Hello,

We hire out small filming drones to event and property crews, who fly them indoors, close to walls and people. We need the bare frame of a 3 inch ducted camera drone, 140 mm from motor to motor across the diagonal. We would take about 300 a year, and we fit the electronics ourselves.

It has to take our parts:
- Motors with M2 screws on a 9 or 12 mm circle, giving up to 5.6 N of thrust each. The propellers are 76.2 mm across and sit 13.5 mm above the motor's base.
- Circuit boards with 20 mm (M2) or 30.5 mm (M3) square hole patterns.
- A pilot camera 19 mm wide, held by M2 side screws and tilted by hand.
- An antenna socket with a 1/4-36 thread, pointing back and up.
- A 110 g battery.
- An action camera of up to 125 g under our 15 mm strap, looking 10 to 20 degrees upward.

Bare, the frame must fit a case tray of 230 by 190 by 60 mm and weigh no more than 95 g.

Our crews are not gentle. The propeller guards, the pilot camera's surround, the action camera's mount and the top of the body should each take a slow push of 50 N without breaking, and a pushed guard should not reach its propeller. A real crash may break a guard. It must then be changed on location with hand tools, with the boards still wired. The drones also wait in vans that reach 50 °C.

The maker is a small sheet-routing and 3D-printing shop. It cannot cut carbon laminate, and it does not print rubbery plastics.

Regards

The designer's answer:

**Finding room for a body between four rings**

The propellers fix most of the plan. A 76.2 mm propeller needs running clearance, so I set the duct's throat at 79 mm, which leaves 1.4 mm all round. The bore flares to 84.2 mm at both ends, and with 0.9 mm rims each ring is 86 mm across.

A square layout on a 140 mm diagonal puts the motors 99 mm apart. That leaves 99 − 86 = 13 mm between the left and right rings, so the strip that carries the pilot camera to the nose would be narrower than the camera. I could put the body on top of the rings instead. But a 2 mm arm, a 30 mm duct, two 2 mm plates and even a 20 mm electronics bay make 56 mm before the action camera has a mount, and the tray allows 60 mm.

So I push front and rear together until their rims merge. At 85 mm pitch the 86 mm rims overlap by 1 mm and become one wall. The diagonal then gives 111 mm across, and 111 − 86 = 25 mm is free for a body between the ducts, and slightly more beside the top plate, where the rims dip. This is an H: two cross bars and a narrow spine.

The merged rims also decide how the guards divide. Four separate rings no longer fit, and one piece of four would make every crack a complete replacement. I make two identical pairs, one for each side.

**A body from flat sheet**

One large plate with four arms would have fewer joints, but a broken arm would scrap the plate and unseat the boards. I use two equal bars, a bottom plate, a top plate and four bought M3 aluminium standoffs, 5 by 28 mm. The standoffs stand on the 2 mm bars, so the bay is 30 mm high.

Carbon laminate is the obvious sheet, but the shop cannot cut it. Aluminium main plates would weigh 12 × 2.7 / 1.4 = 23 g instead of 12 g and take the frame to about 102.5 g. For those two I choose phenolic laminate: light, insulating under bare boards, and easy to rout. Its price is stiffness, and it bears only roughly 100 MPa. So the bars and the camera plates, which take the knocks, are 6082-T6 aluminium.

Each motor lifts 5.6 N at 46 mm from its standoff, which is 258 N mm. Beside the M3 hole the bar has 7.3 mm of width left, so the stress is 258 / (7.3 × 2² / 6) = 53 MPa, against about 250 MPa for the aluminium. Taking 70 GPa and a mean width of 9.8 mm, the bar alone bends about 0.4 mm at the motor. A 3 mm phenolic bar would bend about 1.2 mm. A 3 mm carbon bar would be about twice as stiff as mine. The customer will have to tune the flight controller for a softer arm.

The bottom plate carries eight M2 holes on a 20 mm grid, for two small stacks in line or one in the middle, and four M3 holes on the 30.5 mm square. The plate is 25.5 mm wide, so the large pattern gets four small ears.

The pilot camera hangs between two 1.5 mm plates, 19.2 mm apart. Screwed brackets would add fasteners in a crowded nose. Instead each plate has a tab at top and bottom that presses into a slot in the main plates. The plates are 0.08 mm taller than the bay, so the main plates pinch them and they do not rattle.

**Guards that knocks will find**

The duct is ABS, printed upright. PLA softens too near the van's 50 °C. PETG would add about 9 g, and the mass limit leaves far less. A mould could make these parts too, but I have not costed one, and 600 pairs a year at an estimated 35 minutes each is about 350 printer hours. ABS rings of this length tend to warp, so they need a closed chamber and a brim.

The wall goes where the knocks are. At the throat it is 2.1 mm on the side facing ahead and slightly outward (astern on the rear ducts), 1.1 mm on the flanks and 0.9 mm on the sheltered side. An even 2.1 mm round the throat would add about 17 g over the four rings and put the frame at 108.5 g.

Each ring fits round its standoff with two lugs and takes a 2 × 8 mm screw through the bar's tip into a boss. That screw has 8 − 2 = 6 mm in the plastic. The lugs end 0.4 mm below the top plate, so the top plate does not clamp the guard. The upper lug's underside slopes at about 45 degrees and prints without support.

**The two mounts on top**

The action camera sits on a 32 by 25 mm deck sloping 14 degrees, with a stop behind it and a strap tunnel 18.9 mm long at its floor. The antenna socket goes through a tab that slopes down at 55 degrees behind the tail, so the antenna points back, 35 degrees above level. A rubbery print would suit both, but the shop does not make one. PETG is the tougher of the plastics it prints well, and it stands the heat. It does not damp vibration for the camera, and a hard snag will snap the antenna tab where rubber would fold. Both mounts share the upper frame screws and need no fasteners of their own. Those screws clamp PETG, which creeps in the heat, so they need retightening now and then. A lost screw could drop the camera on someone, so these four have a nylon patch in the thread, which grips even when the clamping slackens, and must be renewed after about five removals, because the patch wears. Whether they still let go before the lower ones has to be tried. Between them, about 70 mm of the top plate stays free for the battery.

**Putting it together and changing a guard**

The bars go under the two duct pairs, and the four small screws set them parallel. The standoffs slide down through the lugs. The bottom plate goes on from below with four M3 × 10 screws in thread locker, while the standoffs' knurled bands are held. Then come the camera plates, the top plate, the two mounts and the four screws with the nylon patch.

Because the upper screws take no thread locker, they should let go first. To change a guard, the crew removes those four, lifts the top plate, removes two tip screws and slides the pair up. The bore is 79 mm at its narrowest, so it passes over the propellers, and the boards stay on the bottom plate. Motor leads run beside the bars, in the 2 mm under the duct's edge. The shop deburrs the aluminium parts and sends them out for black anodising, so that the leads do not lie on sharp, bare metal. The battery lead drops through a notch in the top plate's tail.

**Checking against the brief**

The model that follows does not yet have the duct ribs, thicker deck and closed top plate I ask for below. No frame goes out until it has them and the screws, plates, bars, deck and ducts are tried.

- Diagonal: √(111² + 85²) = 139.8 mm. Met.
- Tray: 204 by 171 by 50 mm, over bar tips, duct rims, lower screw heads and the deck's front edge. Met.
- Mass: bars 18, main plates 12, camera plates 3, standoffs 4, screws 7, mounts 6.5 and ducts 41 make about 91.5 g. Met as drawn, and at about 92.6 g with the thicker deck and closed top plate, before the ducts are stiffened: to be weighed. I had set myself 75.5 g, about a fifth under the limit, and miss that by some 16 g, mostly in the duct walls and the bars.
- Motors (slots from 9 to 12 mm, propeller 0.5 mm below the throat's middle), boards (both patterns), pilot camera (19 mm in 19.2), antenna (6.35 mm thread in a 6.7 mm hole), strap (15 mm in 18.9) and camera angle (14 degrees): met.
- Battery: its weight is only 1.1 N, but the customer must tell me its size, for the 70 mm of free plate.
- Thrust: met for strength, with the softer arm noted above. Even doubled at the hole's edge, the 53 MPa pulses by ±53 MPa, under the roughly 90 MPa of the aluminium's fatigue strength.
- 50 N on a camera plate's nose: 50 × 30 / 4 = 375 N mm, about 25 MPa at the pivot hole. Met from ahead. From the side, a plate with no camera behind it sees 375 / (9.4 × 1.5² / 6) = 106 MPa. That is more than phenolic laminate bears, so the plates are 6082-T6 aluminium, which bears about 250 MPa, for 1.5 × 2.7 / 1.4 − 1.5 = 1.4 g more. Met from the side too.
- 50 N down on the middle of the camera deck: about 167 N mm beside the screw notches, over 13.5 × 1.8² / 6 = 7.3 mm³, is 23 MPa. Right over the notches the same push gives about 40 MPa. Printed PETG bears roughly 45 MPa: met at the middle, but with too little margin over the notches. There the deck must be 2.2 mm thick, which gives 40 × (1.8 / 2.2)² = 27 MPa for about 0.4 g. A push on the camera itself has a longer lever: to be worked out from the camera's height, then tested.
- 50 N on the middle of the top plate: 50 × 85 / 4 = 1,063 N mm over 18.5 mm of net width is 86 MPa. That is close to the sheet's strength, and the plate will sag several millimetres. Its lattice windows must be closed, which gives 1,063 / (25.5 × 2² / 6) = 63 MPa for about 0.7 g. Then to be tested.
- 50 N on a guard without breaking: little margin across the print layers head-on, and less on the outer corner. A bar's tip may take 25 N of it, half in each strip beside its lightening slot. A 3 mm phenolic bar would see 12.5 × 12 / (3 × 1.8² / 6) = 93 MPa there in bending alone, which leaves that sheet no margin. The 2 mm aluminium bar sees 12.5 × 12 / (2 × 1.8² / 6) = 139 MPa, against about 250. The duct's own stress has to be worked out with the ribs below, then tested.
- Guard clear of the propeller at 50 N: missed. With 3 mm phenolic bars I estimate contact at about 15 N head-on and 10 N on the outer corner, because such soft bars give way along with the duct. Stiffer walls alone would not cure that. So the bars are 2 mm 6082-T6 aluminium, 70 × 2 / (7 × 3) = 6.7 times as stiff in their own plane, for about 4 g and 1 mm of height, both in the bay and for the motor leads, which must be tried in the 2 mm left. The ducts themselves are still too soft. They need ribs standing out from their outer rims, where the tray has room: the 95 − 92.6 = 2.4 g that remain, spread over 41 g of wall, would make it at best 1.06³ = 1.2 times as stiff, and the outer corner needs up to 50 / 10 = 5 times. How deep the ribs must be has to be worked out and then tested at 50 N.
- 50 °C: PETG softens first, at about 75 °C, so the parts keep their shape. How often the upper screws must be retightened as it creeps is still to be found by trial.
- Guard change: six screws, boards untouched, if the antenna lead has slack to lift the plate. Not shown until the upper screws are seen to let go first with their nylon patch; if they don't, the standoffs must be held by their knurls.
- 300 a year: the ducts' estimated 350 hours are 4% of one printer's 8,760, and the mounts weigh a sixth as much. Met for printing; the routing time is not estimated yet.

design.py (build123d, millimetres) builds the pieces and their assembly, and ends with product, the parts list, where each made piece names the folder of its shop programs. Its other words: bodies: what moves as one, the first standing still; joins: how the copies of a body hold; joints: a tree, each at 0 in the pose drawn; order: each copy with the way it comes from, and how far; carries: the load of its use; yearly: how many are made in a year; spec: the ratings, loads, sizes and flows of such a product; tools: tool points with their payload.

FILE: design.py
"""3 inch ducted FPV drone frame, 140 mm, H layout: the bare kit, without motors, boards or cameras.

The cross bars lie along X and the nose points to -Y. Plates, ducts and mounts are built with their own +X toward the tail.
"""
from math import atan2, cos, degrees, radians, sin, sqrt, tan

from build123d import *


# Layout
MOTOR_TRACK = 111            # between the motors of one bar
BAR_PITCH = 85               # between the bars
POST_TRACK = 19              # between the standoffs of one bar
TIP_REACH = 43.5             # from a motor's axis to its duct screw
M3_CLEAR = 3.2
M2_CLEAR = 2.2

BAR_T = 2
PLATE_T = 2
CHEEK_T = 1.5

# Cross bar
BAR_ROOT_W = 11
BAR_TIP_W = 6
PAD_D = 18
PAD_BLEND_R = 4
PAD_HOLE_D = 5
MOTOR_CIRCLES = (9, 12)      # M2 bolt circles of 13xx and 14xx motors
MOTOR_SLOT_ANGLE = 45
BAR_SLOT_FROM, BAR_SLOT_TO, BAR_SLOT_W = 12, 38.5, 2.8    # from the motor's axis

# Outline that both main plates share
PLATE_W = 25.5
NOSE_X, TAIL_X = -60, 47.5
TAIL_R = 3
FORK_ROOT_X = -46.5
FORK_ROOT_W, FORK_MOUTH_W = 12, 15.5
FORK_R = 2
TAB_X = -55.5
TAB_SLOT_L, TAB_SLOT_W = 5.4, 1.7
SLOT_LEAD = 0.4              # at the mouth where the tab enters

# Bottom plate
SMALL_STACK = 20             # 20 x 20 board pattern, M2, three places
LARGE_STACK = 30.5           # 30.5 x 30.5 board pattern, M3
EAR_R = 2.8
EAR_BLEND_R = 4
EAR_FLANK_ANGLE = 28         # where the outer flank leaves an ear
BAY_WINDOW_L, BAY_WINDOW_W, BAY_WINDOW_R = 16, 10, 1.5
TAIL_HOLLOW_W, TAIL_HOLLOW = 14, 1

# Top plate
LATTICE_X = 12.6
LATTICE_PITCH = 23.8
DIAMOND_L, DIAMOND_W, DIAMOND_R = 10.8, 9.4, 1.5
TRIANGLE_L, TRIANGLE_W = 5.2, 9.6
SIDE_WINDOW_IN, SIDE_WINDOW_OUT = 4, 7.5
SIDE_WINDOW_SHORT, SIDE_WINDOW_LONG = 6, 14.6
SIDE_WINDOW_R = 3
WINDOW_R = 0.9
SQUARE_X, SQUARE_L = -25.8, 9
TIE_SLOT_X = -16.5
LEAD_NOTCH_X, LEAD_NOTCH_W, LEAD_NOTCH_R = 38.8, 14, 5    # apex, mouth and radius of the battery lead's notch
LEAD_MOUTH_R = 2.5

# Camera plate
CAMERA_GAP = 19.2            # 19 mm micro camera
CHEEK_BACK_X, CHEEK_W = -51, 15
NOSE_CUT_L, NOSE_CUT_H, NOSE_KNEE = 6, 7, 2.1    # two facets at each corner of the nose: their length and height; their knee, in from both edges
CHEEK_NOSE_R, CHEEK_BACK_R = 3, 0.5
CHEEK_NIP = 0.08             # taller than the bay, so that the forks' prongs spring and pinch its shoulders
CHEEK_SLOT_FROM, CHEEK_SLOT_W, CHEEK_SLOT_L, CHEEK_SLOT_R = 2.6, 3.4, 25.5, 1.1
PIVOT_FROM = 8.7
TAB_H, TAB_LEAD = 1.9, 0.3
TAB_GRIP = 0.04              # a tab's four edges press so far into the round ends of its slot
TAB_ROOT_R = 0.6             # left by the cutter; it lies in the slot's lead-in

# Standoff
POST_D, POST_L = 5, 28
POST_CHAMFER = 0.3
THREAD_D, THREAD_PITCH = 3, 0.5
THREAD_DEPTH, THREAD_MOUTH_D = 8, 3.3
TAP_DRILL_D, TAP_DRILL_DEPTH = 2.5, 10
KNURL_L, KNURL_TEETH, KNURL_DEPTH = 16, 24, 0.2    # a grip between the duct's lugs

# Duct pair: the bore's radii at throat and rims, and the walls there
DUCT_H = 30
THROAT_Z = 14
THROAT_R = 39.5              # leaves 1.4 round a 3 inch propeller
MOUTH_R = 42.1               # inlet and outlet
RIM_WALL = 0.9               # two beads
BUMPER_WALL, FLANK_WALL, DUCT_WALL = 2.1, 1.1, 0.9    # at the throat: the side that meets things, its flanks, the sheltered side
BUMPER_ANGLE = 20            # outward from straight ahead, or astern on a rear duct
LIP_H, RIM_H = 1.4, 0.6      # the wall ends upright, at the outlet and at the inlet
SCALLOP_W = 24               # the rim dips beside the top plate
LUG_D = 8.4
LUG_BORE = 5.4
LUG_PLAY = 0.4
LUG_LEAD = 0.4
LOW_LUG_TIP, LOW_LUG_ROOT = 3, 6.5
HIGH_LUG_TIP, HIGH_LUG_ROOT = 24.6, 15    # a 45 degree underside prints without support
LUG_BRIDGE_W = 4.6           # the upper lug's far side is a short bridge, so that no feather edge meets the bore
SADDLE_AT, SADDLE_R = 41.4, 4             # the blend from one lug to the other: its floor from the duct's axis, and its radius
BOSS_D, BOSS_H, BOSS_DOME, BOSS_TOP_D = 5.2, 8, 3, 1.2
WEB_ROWS = ((43.5, 5, 7.2), (42.5, 6.8, 7.8), (41, 11, 9.4), (39.2, 17, 12))    # radius, width and height of the boss's blend into the wall
PILOT_D, PILOT_DEPTH, PILOT_LEAD = 1.7, 7, 0.3

# Camera shelf, heights from the top plate
SHELF_W = 25
SHELF_TILT = 14
SHELF_BACK_X, SHELF_FRONT_X = -33, -58.7    # the base's ends
SHELF_WALL = 1.8
DECK_Z, DECK_L = 7, 32       # at the foot of the back stop; length from there
STOP_H = 6.5
BRACE_BACK, BRACE_LEAN, BRACE_T = 2.5, 28, 2.2    # its foot behind the base's front edge; degrees forward; thickness
CHIN_FROM, CHIN_DEPTH = 5, 6    # the deck's thick nose: its lowest corner behind the edge and under the deck's face
SHELF_R, TUNNEL_R, CHIN_R = 0.6, 1, 2
NOTCH_W = 6.6
PRINTED_M3 = 3.4

# Antenna holder
HOLDER_T, HOLDER_W = 1.8, 23.5
HOLDER_EAR_D, HOLDER_R = 6.8, 1
BRIDGE_X, FOLD_X = 48, 54.5
BRIDGE_T = 3
ANTENNA_SLOPE = 55
ANTENNA_TAB_L, ANTENNA_TIP_W, ANTENNA_TIP_R = 13.5, 10, 2.5
SMA_D, SMA_AT = 6.7, 6.8     # SMA bulkhead socket, 1/4-36: 6.5 as printed

# Screws
FRAME_SCREW_L, BUTTON_D, BUTTON_H, BUTTON_KEY = 10, 5.7, 1.65, 2    # ISO 7380 M3
BUTTON_RIM, BUTTON_FLAT_D, RECESS_DEPTH = 0.3, 2.6, 1.1
DUCT_SCREW_D, DUCT_SCREW_L, DUCT_SCREW_PITCH = 2, 8, 0.9            # length and pitch
PAN_D, PAN_H, PAN_R, END_CHAMFER = 4, 1.6, 0.7, 0.3                 # ISO 7045 head
CROSS_L, CROSS_W = 2, 0.5

# Worked out
MOTOR_X, BAR_Y, POST_X = MOTOR_TRACK / 2, BAR_PITCH / 2, POST_TRACK / 2
TIP_X = MOTOR_X + TIP_REACH
POST_REACH = MOTOR_X - POST_X
CHEEK_X = (CAMERA_GAP + CHEEK_T) / 2
LUG_H = POST_L - LUG_PLAY
BAY_H = BAR_T + POST_L
CHEEK_H = BAY_H + CHEEK_NIP
CHEEK_NOSE_X = CHEEK_BACK_X - CHEEK_W
TAB_W = TAB_SLOT_L - TAB_SLOT_W + sqrt((TAB_SLOT_W + 2 * TAB_GRIP) ** 2 - CHEEK_T ** 2)
BOTTOM_Z = BUTTON_H
BAR_Z = BOTTOM_Z + PLATE_T
POST_Z = BAR_Z + BAR_T
TOP_Z = POST_Z + POST_L
MOUNT_Z = TOP_Z + PLATE_T
SIDES = (1, -1)
ON_FLOOR = (Align.CENTER, Align.CENTER, Align.MIN)


def corners_at(sketch, *points):
    """The corners of a sketch that lie nearest to these points."""
    return [sketch.vertices().sort_by_distance((*point, 0))[0] for point in points]


def both_sides(*points):
    """Points and their mirror images across the X axis."""
    return [(x, side * y) for x, y in points for side in SIDES]


def outline(*points):
    """A polygon that is symmetric about the X axis, from the corners of its upper half."""
    return [*points, *((x, -y) for x, y in reversed(points) if y)]


def slanted(start, angle, along, across=0):
    """The point so far along and to the left of a line that leaves start at this angle."""
    a = radians(angle)
    return start[0] + along * cos(a) - across * sin(a), start[1] + along * sin(a) + across * cos(a)


def crossing(start, angle, other, other_angle):
    """Where two lines meet, each given by a point and an angle."""
    a, b = radians(angle), radians(other_angle)
    return slanted(start, angle, ((other[0] - start[0]) * sin(b) - (other[1] - start[1]) * cos(b)) / sin(b - a))


def make_cross_bar():
    small, large = MOTOR_CIRCLES
    with BuildPart() as bar:
        with BuildSketch() as blank:
            Polygon(*outline((TIP_X, BAR_TIP_W / 2), (0, BAR_ROOT_W / 2), (-TIP_X, BAR_TIP_W / 2)), align=None)
            with GridLocations(2 * TIP_X, 0, 2, 1):
                Circle(BAR_TIP_W / 2)
            with GridLocations(MOTOR_TRACK, 0, 2, 1):
                Circle(PAD_D / 2)
            fillet([v for v in blank.vertices() if PAD_D / 4 < abs(abs(v.X) - MOTOR_X) < PAD_D / 2 and abs(v.Y) > 1], PAD_BLEND_R)
        extrude(amount=BAR_T)
        with BuildSketch():
            with GridLocations(MOTOR_TRACK, 0, 2, 1):
                Circle(PAD_HOLE_D / 2)
                with PolarLocations((small + large) / 4, 4, MOTOR_SLOT_ANGLE):
                    SlotCenterToCenter((large - small) / 2, M2_CLEAR)
            with GridLocations(MOTOR_TRACK + BAR_SLOT_FROM + BAR_SLOT_TO, 0, 2, 1):
                SlotOverall(BAR_SLOT_TO - BAR_SLOT_FROM, BAR_SLOT_W)
        extrude(amount=BAR_T, mode=Mode.SUBTRACT)
        with GridLocations(POST_TRACK, 0, 2, 1):
            Hole(M3_CLEAR / 2)
        with GridLocations(2 * TIP_X, 0, 2, 1):
            Hole(M2_CLEAR / 2)
    return bar.part


def plate_blank():
    """The strip of both main plates, with the camera fork, its tab slots and the standoff holes."""
    with BuildSketch() as blank:
        Polygon(*outline((TAIL_X, PLATE_W / 2), (NOSE_X, PLATE_W / 2), (NOSE_X, FORK_MOUTH_W / 2), (FORK_ROOT_X, FORK_ROOT_W / 2)), align=None)
        fillet(blank.vertices().filter_by(lambda v: v.X < 0), FORK_R)
        fillet(corners_at(blank, *both_sides((TAIL_X, PLATE_W / 2))), TAIL_R)
        with Locations(*both_sides((TAB_X, CHEEK_X))):
            SlotOverall(TAB_SLOT_L, TAB_SLOT_W, mode=Mode.SUBTRACT)
        with GridLocations(BAR_PITCH, POST_TRACK, 2, 2):
            Circle(M3_CLEAR / 2, mode=Mode.SUBTRACT)
    return blank.sketch


def slot_mouths(plate):
    """The upper edges of the two slots that take the camera plates' tabs."""
    top = plate.faces().sort_by(Axis.Z)[-1]
    return [edge for wire in top.inner_wires() if abs(wire.bounding_box().center().X - TAB_X) < 1 for edge in wire.edges()]


def make_bottom_plate():
    ear = (LARGE_STACK / 2, LARGE_STACK / 2)
    rise = (LARGE_STACK - PLATE_W) / 2
    waist_r = (ear[0] ** 2 + rise ** 2 - EAR_R ** 2) / (2 * (EAR_R + rise))    # the waist touches both ears
    inner = slanted(ear, degrees(atan2(waist_r - rise, -ear[0])), EAR_R)
    outer = slanted(ear, EAR_FLANK_ANGLE, EAR_R)
    foot = (outer[0] + (outer[1] - PLATE_W / 2) * tan(radians(EAR_FLANK_ANGLE)), PLATE_W / 2)
    strip = plate_blank()
    with BuildPart() as plate:
        with BuildSketch() as blank:
            with BuildLine():
                waist = TangentArc((0, PLATE_W / 2), inner, tangent=(1, 0))
                TangentArc(inner, outer, tangent=waist % 1)
                Polyline(outer, foot, (foot[0], 0), (0, 0), (0, PLATE_W / 2))
            make_face()
            mirror(about=Plane.YZ)
            mirror(about=Plane.XZ)
            add(strip)
            fillet(corners_at(blank, *both_sides(foot, (-foot[0], foot[1]))), EAR_BLEND_R)
            with BuildLine():
                hollow = ThreePointArc((TAIL_X, -TAIL_HOLLOW_W / 2), (TAIL_X - TAIL_HOLLOW, 0), (TAIL_X, TAIL_HOLLOW_W / 2))
                Line(hollow @ 1, hollow @ 0)
            make_face(mode=Mode.SUBTRACT)
            with GridLocations(SMALL_STACK, 0, 3, 1):
                RectangleRounded(BAY_WINDOW_L, BAY_WINDOW_W, BAY_WINDOW_R, mode=Mode.SUBTRACT)
        extrude(amount=PLATE_T)
        with GridLocations(SMALL_STACK, SMALL_STACK, 4, 2):
            Hole(M2_CLEAR / 2)
        with GridLocations(LARGE_STACK, LARGE_STACK, 2, 2):
            Hole(M3_CLEAR / 2)
        chamfer(slot_mouths(plate), SLOT_LEAD)
    return plate.part


def make_top_plate():
    """Lies upside down: the face with the slots' lead-ins goes toward the camera plates."""
    strip = plate_blank()
    with BuildSketch() as diamond:
        Polygon(*outline((DIAMOND_L / 2, 0), (0, DIAMOND_W / 2), (-DIAMOND_L / 2, 0)), align=None)
        fillet(diamond.vertices(), DIAMOND_R)
    with BuildSketch() as triangle:
        Polygon(*outline((LATTICE_PITCH, TRIANGLE_W / 2), (LATTICE_PITCH - TRIANGLE_L, 0)), align=None)
        fillet(triangle.vertices(), WINDOW_R)
    with BuildSketch() as side_window:
        Polygon((-SIDE_WINDOW_SHORT / 2, SIDE_WINDOW_IN), (SIDE_WINDOW_SHORT / 2, SIDE_WINDOW_IN),
                (SIDE_WINDOW_LONG / 2, SIDE_WINDOW_OUT), (-SIDE_WINDOW_LONG / 2, SIDE_WINDOW_OUT), align=None)
        fillet(side_window.vertices().group_by(Axis.Y)[-1], WINDOW_R)
        fillet(side_window.vertices().group_by(Axis.Y)[0], SIDE_WINDOW_R)
    with BuildSketch() as notch:
        Polygon(*outline((TAIL_X, LEAD_NOTCH_W / 2), (LEAD_NOTCH_X, 0)), align=None)
        fillet(notch.vertices().sort_by(Axis.X)[0], LEAD_NOTCH_R)
    with BuildPart() as plate:
        with BuildSketch() as blank:
            add(strip)
            add(notch.sketch, mode=Mode.SUBTRACT)
            fillet(corners_at(blank, *both_sides((TAIL_X, LEAD_NOTCH_W / 2))), LEAD_MOUTH_R)
        extrude(amount=PLATE_T)
        with BuildSketch():
            with Locations((LATTICE_X, 0)):
                add(diamond.sketch)
                with PolarLocations(0, 2):
                    add(triangle.sketch)
                    with GridLocations(LATTICE_PITCH, 0, 2, 1):
                        add(side_window.sketch)
            with Locations((SQUARE_X, 0)):
                RectangleRounded(SQUARE_L, SQUARE_L, WINDOW_R)
            with Locations(*both_sides((TIE_SLOT_X, CHEEK_X))):
                SlotOverall(TAB_SLOT_L, TAB_SLOT_W)
        extrude(amount=PLATE_T, mode=Mode.SUBTRACT)
        chamfer(slot_mouths(plate), SLOT_LEAD)
    return plate.part


def make_camera_plate():
    """Lies flat: X as in the main plates, Y is its height from its middle."""
    top = CHEEK_H / 2
    with BuildPart() as cheek:
        with BuildSketch() as blank:
            Polygon(*outline((CHEEK_BACK_X, top), (CHEEK_NOSE_X + NOSE_CUT_L, top), (CHEEK_NOSE_X + NOSE_KNEE, top - NOSE_KNEE),
                             (CHEEK_NOSE_X, top - NOSE_CUT_H)), align=None)
            fillet(blank.vertices().filter_by(lambda v: v.X < TAB_X), CHEEK_NOSE_R)
            with Locations((TAB_X, 0)):
                Rectangle(TAB_W, CHEEK_H + 2 * TAB_H)
            chamfer([v for v in blank.vertices() if abs(v.Y) > (CHEEK_H + TAB_H) / 2], TAB_LEAD)
            fillet(corners_at(blank, *both_sides(*((TAB_X + side * TAB_W / 2, top) for side in SIDES))), TAB_ROOT_R)
            fillet(blank.vertices().group_by(Axis.X)[-1], CHEEK_BACK_R)
            with Locations((CHEEK_BACK_X - CHEEK_SLOT_FROM - CHEEK_SLOT_W / 2, 0)):
                RectangleRounded(CHEEK_SLOT_W, CHEEK_SLOT_L, CHEEK_SLOT_R, mode=Mode.SUBTRACT)
        extrude(amount=CHEEK_T)
        with Locations((CHEEK_BACK_X - PIVOT_FROM, 0)):
            Hole(M2_CLEAR / 2)
    return cheek.part


def make_standoff():
    """Round aluminium standoff, M3 x 28 female-female, with a knurled band."""
    with BuildPart() as post:
        Cylinder(POST_D / 2, POST_L, align=ON_FLOOR)
        chamfer(post.edges().filter_by(GeomType.CIRCLE), POST_CHAMFER)
        for end in (Plane.XY, Plane((0, 0, POST_L), z_dir=(0, 0, -1))):
            with Locations(end):
                Cylinder(TAP_DRILL_D / 2, TAP_DRILL_DEPTH, align=ON_FLOOR, mode=Mode.SUBTRACT)
                Cylinder(THREAD_D / 2, THREAD_DEPTH, align=ON_FLOOR, mode=Mode.SUBTRACT)
                Cone(THREAD_MOUTH_D / 2, TAP_DRILL_D / 2, (THREAD_MOUTH_D - TAP_DRILL_D) / 2, align=ON_FLOOR, mode=Mode.SUBTRACT)
        with BuildSketch(Plane.XY.offset(POST_L / 2)):
            with PolarLocations(POST_D / 2, KNURL_TEETH):
                RegularPolygon(KNURL_DEPTH, 4)
        extrude(amount=KNURL_L / 2, both=True, mode=Mode.SUBTRACT)
    return post.part


def duct_ring():
    """One duct about its motor's axis: lugs toward +Y, screw boss toward -Y, and its thick side toward +X, away from its twin."""
    lug_tip, rim_r = POST_REACH + LUG_D / 2, MOUTH_R + RIM_WALL
    with BuildPart() as lugs:
        with BuildSketch():
            SlotCenterPoint((0, (THROAT_R + POST_REACH) / 2), (0, POST_REACH), LUG_D)
        extrude(amount=LUG_H)
        with BuildSketch(Plane.YZ) as saddle:
            Polygon((SADDLE_AT, LOW_LUG_ROOT), (lug_tip, LOW_LUG_TIP), (MOTOR_X, LOW_LUG_TIP),
                    (MOTOR_X, HIGH_LUG_TIP), (lug_tip, HIGH_LUG_TIP), (SADDLE_AT, HIGH_LUG_ROOT), align=None)
            fillet(saddle.vertices().group_by(Axis.X)[0], SADDLE_R)
        extrude(amount=LUG_D, both=True, mode=Mode.SUBTRACT)
    with BuildPart() as boss:
        with BuildSketch(Plane.XZ.offset(TIP_REACH)):
            with BuildLine():
                TangentArc((BOSS_D / 2, BOSS_H - BOSS_DOME), (BOSS_TOP_D / 2, BOSS_H), tangent=(0, 1))
                Polyline((BOSS_TOP_D / 2, BOSS_H), (0, BOSS_H), (0, 0), (BOSS_D / 2, 0), (BOSS_D / 2, BOSS_H - BOSS_DOME))
            make_face()
        revolve(axis=Axis((0, -TIP_REACH, 0), (0, 0, 1)))
    with BuildPart() as web:
        for radius, width, height in WEB_ROWS:
            with BuildSketch(Plane.XZ.offset(radius)):
                Ellipse(width / 2, height)
        loft()
        split(bisect_by=Plane.XY)
    with BuildPart() as duct:
        bumper = Plane.XY.rotated((0, 0, -BUMPER_ANGLE))
        with BuildSketch(bumper.offset(LIP_H)):
            Circle(rim_r)
        with BuildSketch(bumper.offset(THROAT_Z)):
            with Locations(((BUMPER_WALL - DUCT_WALL) / 2, 0)):
                Ellipse(THROAT_R + (BUMPER_WALL + DUCT_WALL) / 2, THROAT_R + FLANK_WALL)
        with BuildSketch(bumper.offset(DUCT_H - RIM_H)):
            Circle(rim_r)
        loft()
        with Locations(bumper):
            Cylinder(rim_r, LIP_H, align=ON_FLOOR)
        with Locations(bumper.offset(DUCT_H - RIM_H)):
            Cylinder(rim_r, RIM_H, align=ON_FLOOR)
        with BuildSketch(Plane.XZ):
            with BuildLine():
                dip = ThreePointArc((-SCALLOP_W / 2, DUCT_H), (0, LUG_H), (SCALLOP_W / 2, DUCT_H))
                Line(dip @ 1, dip @ 0)
            make_face()
        extrude(amount=-lug_tip, mode=Mode.SUBTRACT)
        add(lugs.part)
        add(web.part)
        with BuildSketch(Plane.XZ):
            with BuildLine():
                ThreePointArc((MOUTH_R, LIP_H), (THROAT_R, THROAT_Z), (MOUTH_R, DUCT_H - RIM_H))
                Polyline((MOUTH_R, DUCT_H - RIM_H), (MOUTH_R, DUCT_H), (0, DUCT_H), (0, 0), (MOUTH_R, 0), (MOUTH_R, LIP_H))
            make_face()
        revolve(axis=Axis.Z, mode=Mode.SUBTRACT)
        add(boss.part)    # its foot bulges into the outlet
        with Locations((0, POST_REACH)):
            Cylinder(LUG_BORE / 2, DUCT_H, align=ON_FLOOR, mode=Mode.SUBTRACT)
        with Locations((0, POST_REACH, HIGH_LUG_ROOT)):
            Box(LUG_BRIDGE_W, LUG_D, HIGH_LUG_TIP - HIGH_LUG_ROOT, align=(Align.CENTER, Align.MIN, Align.MIN), mode=Mode.SUBTRACT)
        with Locations(Plane((0, POST_REACH, 0)), Plane((0, POST_REACH, LUG_H), z_dir=(0, 0, -1))):
            Cone(LUG_BORE / 2 + LUG_LEAD, LUG_BORE / 2, LUG_LEAD, align=ON_FLOOR, mode=Mode.SUBTRACT)
        with Locations((0, -TIP_REACH)):
            Cylinder(PILOT_D / 2, PILOT_DEPTH, align=ON_FLOOR, mode=Mode.SUBTRACT)
            Cone(PILOT_D / 2 + PILOT_LEAD, PILOT_D / 2, PILOT_LEAD, align=ON_FLOOR, mode=Mode.SUBTRACT)
    return duct.part


def make_duct_pair():
    """The front and rear duct of one side, which share a wall at both rims."""
    ring = duct_ring()
    with BuildPart() as pair:
        with Locations((BAR_Y, 0)):
            add(ring)
        mirror(about=Plane.YZ)
    return pair.part


def make_camera_shelf():
    """A sloping deck with a back stop. A brace leans forward from the base to the deck's nose; the camera's strap runs through the tunnel behind it."""
    foot = (SHELF_BACK_X - SHELF_WALL, DECK_Z)
    deck = lambda along, down: slanted(foot, 180 - SHELF_TILT, along, down)
    heel = (SHELF_FRONT_X + BRACE_BACK, SHELF_WALL)
    inner_heel = (heel[0] + BRACE_T / cos(radians(BRACE_LEAN)), SHELF_WALL)
    chin = deck(DECK_L - CHIN_FROM, CHIN_DEPTH)
    throat = crossing(heel, 90 + BRACE_LEAN, chin, -SHELF_TILT)
    roof = deck(0, SHELF_WALL)
    with BuildPart() as shelf:
        with BuildSketch(Plane.XZ) as side:
            Polygon((SHELF_FRONT_X, 0), (SHELF_BACK_X, 0), (SHELF_BACK_X, DECK_Z), deck(-SHELF_WALL, -STOP_H), deck(0, -STOP_H), foot,
                    deck(DECK_L, 0), deck(DECK_L, SHELF_WALL), chin, throat, heel, (SHELF_FRONT_X, SHELF_WALL), align=None)
            fillet(corners_at(side, deck(-SHELF_WALL, -STOP_H), deck(0, -STOP_H), deck(DECK_L, 0), heel), SHELF_R)
            fillet(corners_at(side, deck(DECK_L, SHELF_WALL), chin, throat), CHIN_R)
        extrude(amount=SHELF_W / 2, both=True)
        with BuildSketch(Plane.XZ) as tunnel:
            Polygon(inner_heel, (foot[0], SHELF_WALL), crossing(foot, 90, roof, -SHELF_TILT), crossing(inner_heel, 90 + BRACE_LEAN, roof, -SHELF_TILT), align=None)
            fillet(tunnel.vertices(), TUNNEL_R)
        extrude(amount=SHELF_W / 2, both=True, mode=Mode.SUBTRACT)
        with BuildSketch(Plane.XY.offset(SHELF_WALL)):
            with Locations(*both_sides((-BAR_Y, SHELF_W / 2))):
                SlotCenterToCenter(SHELF_W - POST_TRACK, NOTCH_W, rotation=90)
        extrude(amount=DECK_Z + STOP_H, mode=Mode.SUBTRACT)
        with Locations(*both_sides((-BAR_Y, POST_X))):
            Hole(PRINTED_M3 / 2)
    return shelf.part


def make_antenna_holder():
    """Two ears, a bridge behind the top plate, and a tab that slopes down with the antenna socket's hole."""
    fold = (FOLD_X, HOLDER_T)
    slope = Plane((FOLD_X, 0, HOLDER_T), x_dir=(cos(radians(ANTENNA_SLOPE)), 0, -sin(radians(ANTENNA_SLOPE))),
                  z_dir=(sin(radians(ANTENNA_SLOPE)), 0, cos(radians(ANTENNA_SLOPE))))
    with BuildPart() as holder:
        with BuildSketch() as ears:
            with Locations(*both_sides((BAR_Y, POST_X))):
                Circle(HOLDER_EAR_D / 2)
            inner = POST_X - HOLDER_EAR_D / 2
            Polygon(*outline((FOLD_X - BRIDGE_T, HOLDER_W / 2), (BRIDGE_X, HOLDER_W / 2), (BAR_Y, POST_X + HOLDER_EAR_D / 2), (BAR_Y, inner), (BRIDGE_X, inner)), align=None)
            fillet(corners_at(ears, *both_sides((BRIDGE_X, inner))), HOLDER_R)
        extrude(amount=HOLDER_T)
        with BuildSketch(Plane.XZ):
            Polygon((BRIDGE_X, HOLDER_T), (BRIDGE_X, 0), slanted(fold, -ANTENNA_SLOPE, BRIDGE_T / 2, -BRIDGE_T), slanted(fold, -ANTENNA_SLOPE, BRIDGE_T / 2), fold, align=None)
        extrude(amount=HOLDER_W / 2, both=True)
        with BuildSketch(slope) as tab:
            Polygon(*outline((ANTENNA_TAB_L, ANTENNA_TIP_W / 2), (BRIDGE_T / 2, HOLDER_W / 2)), align=None)
            fillet(tab.vertices().group_by(Axis.X)[-1], ANTENNA_TIP_R)
            with Locations((SMA_AT, 0)):
                Circle(SMA_D / 2, mode=Mode.SUBTRACT)
        extrude(amount=-BRIDGE_T)
        with Locations(*both_sides((BAR_Y, POST_X))):
            Hole(PRINTED_M3 / 2)
    return holder.part


def make_frame_screw():
    """ISO 7380 M3 x 10 button head."""
    with BuildPart() as screw:
        with BuildSketch(Plane.XZ):
            with BuildLine():
                RadiusArc((BUTTON_D / 2, BUTTON_RIM), (BUTTON_FLAT_D / 2, BUTTON_H), -BUTTON_D / 2)
                Polyline((BUTTON_FLAT_D / 2, BUTTON_H), (0, BUTTON_H), (0, -FRAME_SCREW_L), (THREAD_D / 2 - POST_CHAMFER, -FRAME_SCREW_L),
                         (THREAD_D / 2, POST_CHAMFER - FRAME_SCREW_L), (THREAD_D / 2, 0), (BUTTON_D / 2, 0), (BUTTON_D / 2, BUTTON_RIM))
            make_face()
        revolve(axis=Axis.Z)
        with BuildSketch(Plane.XY.offset(BUTTON_H)):
            RegularPolygon(BUTTON_KEY / 2, 6, major_radius=False)
        extrude(amount=-RECESS_DEPTH, mode=Mode.SUBTRACT)
    return screw.part


def make_duct_screw():
    """Thread-forming pan head screw for plastics, 2 x 8, with a cross recess and a blunt end."""
    with BuildPart() as screw:
        Cylinder(PAN_D / 2, PAN_H, align=ON_FLOOR)
        fillet(screw.edges().sort_by(Axis.Z)[-1], PAN_R)
        with BuildSketch(Plane.XZ):
            Polygon((0, 0), (0, -DUCT_SCREW_L), (DUCT_SCREW_D / 2 - END_CHAMFER, -DUCT_SCREW_L),
                    (DUCT_SCREW_D / 2, END_CHAMFER - DUCT_SCREW_L), (DUCT_SCREW_D / 2, 0), align=None)
        revolve(axis=Axis.Z)
        with BuildSketch(Plane.XY.offset(PAN_H)):
            Rectangle(CROSS_L, CROSS_W)
            Rectangle(CROSS_W, CROSS_L)
        extrude(amount=-RECESS_DEPTH, mode=Mode.SUBTRACT)
    return screw.part


POSTS = [(x, y) for y in (-BAR_Y, BAR_Y) for x in (POST_X, -POST_X)]
TIPS = [(x, y) for y in (-BAR_Y, BAR_Y) for x in (TIP_X, -TIP_X)]
TO_TAIL = (0, 0, 90)
HEAD_DOWN = (180, 0, 0)

if __name__ == "__main__":
    cross_bar, standoff, duct_pair, camera_plate = make_cross_bar(), make_standoff(), make_duct_pair(), make_camera_plate()
    frame_screw, duct_screw = make_frame_screw(), make_duct_screw()
    upright = lambda x: Location(Plane((x - CHEEK_T / 2, 0, BAR_Z + BAY_H / 2), x_dir=(0, 1, 0), z_dir=(1, 0, 0)))
    assembly = Compound(children=[
        Location((0, 0, BOTTOM_Z), TO_TAIL) * make_bottom_plate(),  # Bottom plate-1
        *[Location((0, y, BAR_Z)) * cross_bar for y in (-BAR_Y, BAR_Y)],  # Cross bar
        *[Location((x, y, POST_Z)) * standoff for x, y in POSTS],  # Standoff
        *[Location((x, y, BOTTOM_Z), HEAD_DOWN) * frame_screw for x, y in POSTS],  # Frame screw
        *[Location((side * MOTOR_X, 0, POST_Z), (0, 0, side * 90)) * duct_pair for side in SIDES],  # Duct pair
        *[Location((x, y, BAR_Z), HEAD_DOWN) * duct_screw for x, y in TIPS],  # Duct screw
        *[upright(side * CHEEK_X) * camera_plate for side in SIDES],  # Camera plate
        Location(Plane((0, 0, MOUNT_Z), x_dir=(0, 1, 0), z_dir=(0, 0, -1))) * make_top_plate(),  # Top plate-1
        Location((0, 0, MOUNT_Z), TO_TAIL) * make_camera_shelf(),  # Camera shelf-1
        Location((0, 0, MOUNT_Z), TO_TAIL) * make_antenna_holder(),  # Antenna holder-1
        *[Location((x, y, MOUNT_Z + (SHELF_WALL if y < 0 else HOLDER_T))) * frame_screw for x, y in POSTS],  # Upper screw
    ])

CARBON = {"material": "phenolic laminate", "finish": "#262628 plastic"}
ALLOY = {"material": "aluminium", "finish": "black anodised"}    # 6082-T6 sheet
ORANGE = "#ffa21c plastic"
SOFT_PRINT = {"material": "PETG", "finish": ORANGE}
UP, DOWN, AFT = [0, 0, 1], [0, 0, -1], [0, 1, 0]
CAMERA_KG, BATTERY_KG, G = 0.125, 0.11, 9.81
THRUST_N = 5.6
KNOCK_N = 50
DECK_MIDDLE = slanted((SHELF_BACK_X - SHELF_WALL, MOUNT_Z + DECK_Z), 180 - SHELF_TILT, DECK_L / 2)


def copies(name, count):
    return [f"{name}-{k}" for k in range(1, count + 1)]


product = {
    "name": "3 inch ducted FPV drone frame",
    "yearly": 300,
    "pieces": {
        "Bottom plate": {"folder": "bottom_plate", **CARBON},
        "Cross bar": {"folder": "cross_bar", **ALLOY},
        "Top plate": {"folder": "top_plate", **CARBON},
        "Camera plate": {"folder": "camera_plate", **ALLOY},
        "Standoff": {"bought": f"knurled aluminium round standoff M{THREAD_D} x {POST_L}, female-female, outside {POST_D}",
                     "material": "aluminium", "finish": "black anodised",
                     "threads": [{"male": False, "d": THREAD_D, "pitch": THREAD_PITCH, "from": [0, 0, end], "to": [0, 0, end + way * THREAD_DEPTH]}
                                 for end, way in ((0, 1), (POST_L, -1))]},
        "Duct pair": {"folder": "duct_pair", "material": "ABS", "finish": ORANGE},
        "Camera shelf": {"folder": "camera_shelf", **SOFT_PRINT},
        "Antenna holder": {"folder": "antenna_holder", **SOFT_PRINT},
        "Frame screw": {"bought": f"ISO7380 M{THREAD_D}x{FRAME_SCREW_L}", "material": "steel", "finish": "brass"},    # gold-coloured plating
        "Upper screw": {"bought": f"hexagon socket button head screw M{THREAD_D} x {FRAME_SCREW_L} with a nylon patch in the thread", "material": "steel", "finish": "brass",
                        "threads": [{"male": True, "d": THREAD_D, "pitch": THREAD_PITCH, "from": [0, 0, 0], "to": [0, 0, -FRAME_SCREW_L]}]},
        "Duct screw": {"bought": f"thread-forming pan head screw for plastics {DUCT_SCREW_D} x {DUCT_SCREW_L}", "material": "steel", "finish": "zinc steel",
                       "threads": [{"male": True, "d": DUCT_SCREW_D, "pitch": -DUCT_SCREW_PITCH, "from": [0, 0, 0], "to": [0, 0, -DUCT_SCREW_L]}]},
    },
    "bodies": {"frame": ["Bottom plate-1"]},
    "joins": [
        # The upper screws have only a nylon patch, so that they let go first and the standoffs stay put; the lower ones take medium thread locker
        *[[screw, post, "glue"] for screw, post in zip(copies("Frame screw", 4), copies("Standoff", 4))],
        # A light push fit: the top plate lifts off the tabs by hand.
        *[[cheek, plate, "press"] for cheek in copies("Camera plate", 2) for plate in ("Bottom plate-1", "Top plate-1")],
    ],
    # The kit is sold bare, so it has no joints, drives or cables. The builder's four rotors turn about the pads' centres,
    # and the pilot camera tilts in the camera plates' pivot holes.
    "joints": [],
    "tools": [{"on": "Camera shelf-1", "at": [0, *DECK_MIDDLE], "payload_kg": CAMERA_KG}],
    "order": [
        # The ducts set the bars parallel, and the standoffs in their lugs set them square, before any frame screw is tightened.
        {"put": copies("Duct pair", 2)},
        {"put": copies("Cross bar", 2), "from": DOWN, "travel": 10},
        {"put": copies("Duct screw", 4), "from": DOWN, "travel": 12},
        {"put": copies("Standoff", 4), "from": UP, "travel": 35},
        {"put": ["Bottom plate-1"], "from": DOWN, "travel": 10},
        {"put": copies("Frame screw", 4), "from": DOWN, "travel": 15},
        {"put": copies("Camera plate", 2), "from": UP, "travel": 40},
        {"put": ["Top plate-1"], "from": UP, "travel": 10},
        {"put": ["Camera shelf-1", "Antenna holder-1"], "from": UP, "travel": 20},
        {"put": copies("Upper screw", 4), "from": UP, "travel": 25},
    ],
    "carries": [{"on": ["Camera shelf-1"], "newtons": CAMERA_KG * G}, {"on": ["Top plate-1"], "newtons": BATTERY_KG * G}],
    "spec": {
        "grams": 75.5,
        "mates": [["Cross bar-1", f"PCD {d}"] for d in MOTOR_CIRCLES] + [["Bottom plate-1", f"holes {pitch}"] for pitch in (SMALL_STACK, LARGE_STACK)],
        "loads": [
            *[{"on": bar, "newtons": THRUST_N, "way": UP, "at": [side * MOTOR_X, y, POST_Z]}
              for bar, y in zip(copies("Cross bar", 2), (-BAR_Y, BAR_Y)) for side in SIDES],
            {"on": "Duct pair-1", "newtons": KNOCK_N, "way": AFT, "at": [MOTOR_X, -BAR_Y - THROAT_R - BUMPER_WALL, POST_Z + THROAT_Z]},
            {"on": "Camera plate-1", "newtons": KNOCK_N, "way": AFT, "at": [CHEEK_X, CHEEK_NOSE_X, BAR_Z + BAY_H / 2]},
            {"on": "Camera shelf-1", "newtons": KNOCK_N, "way": DOWN, "at": [0, *DECK_MIDDLE]},
            {"on": "Top plate-1", "newtons": KNOCK_N, "way": DOWN, "at": [0, 0, MOUNT_Z]},
        ],
    },
}
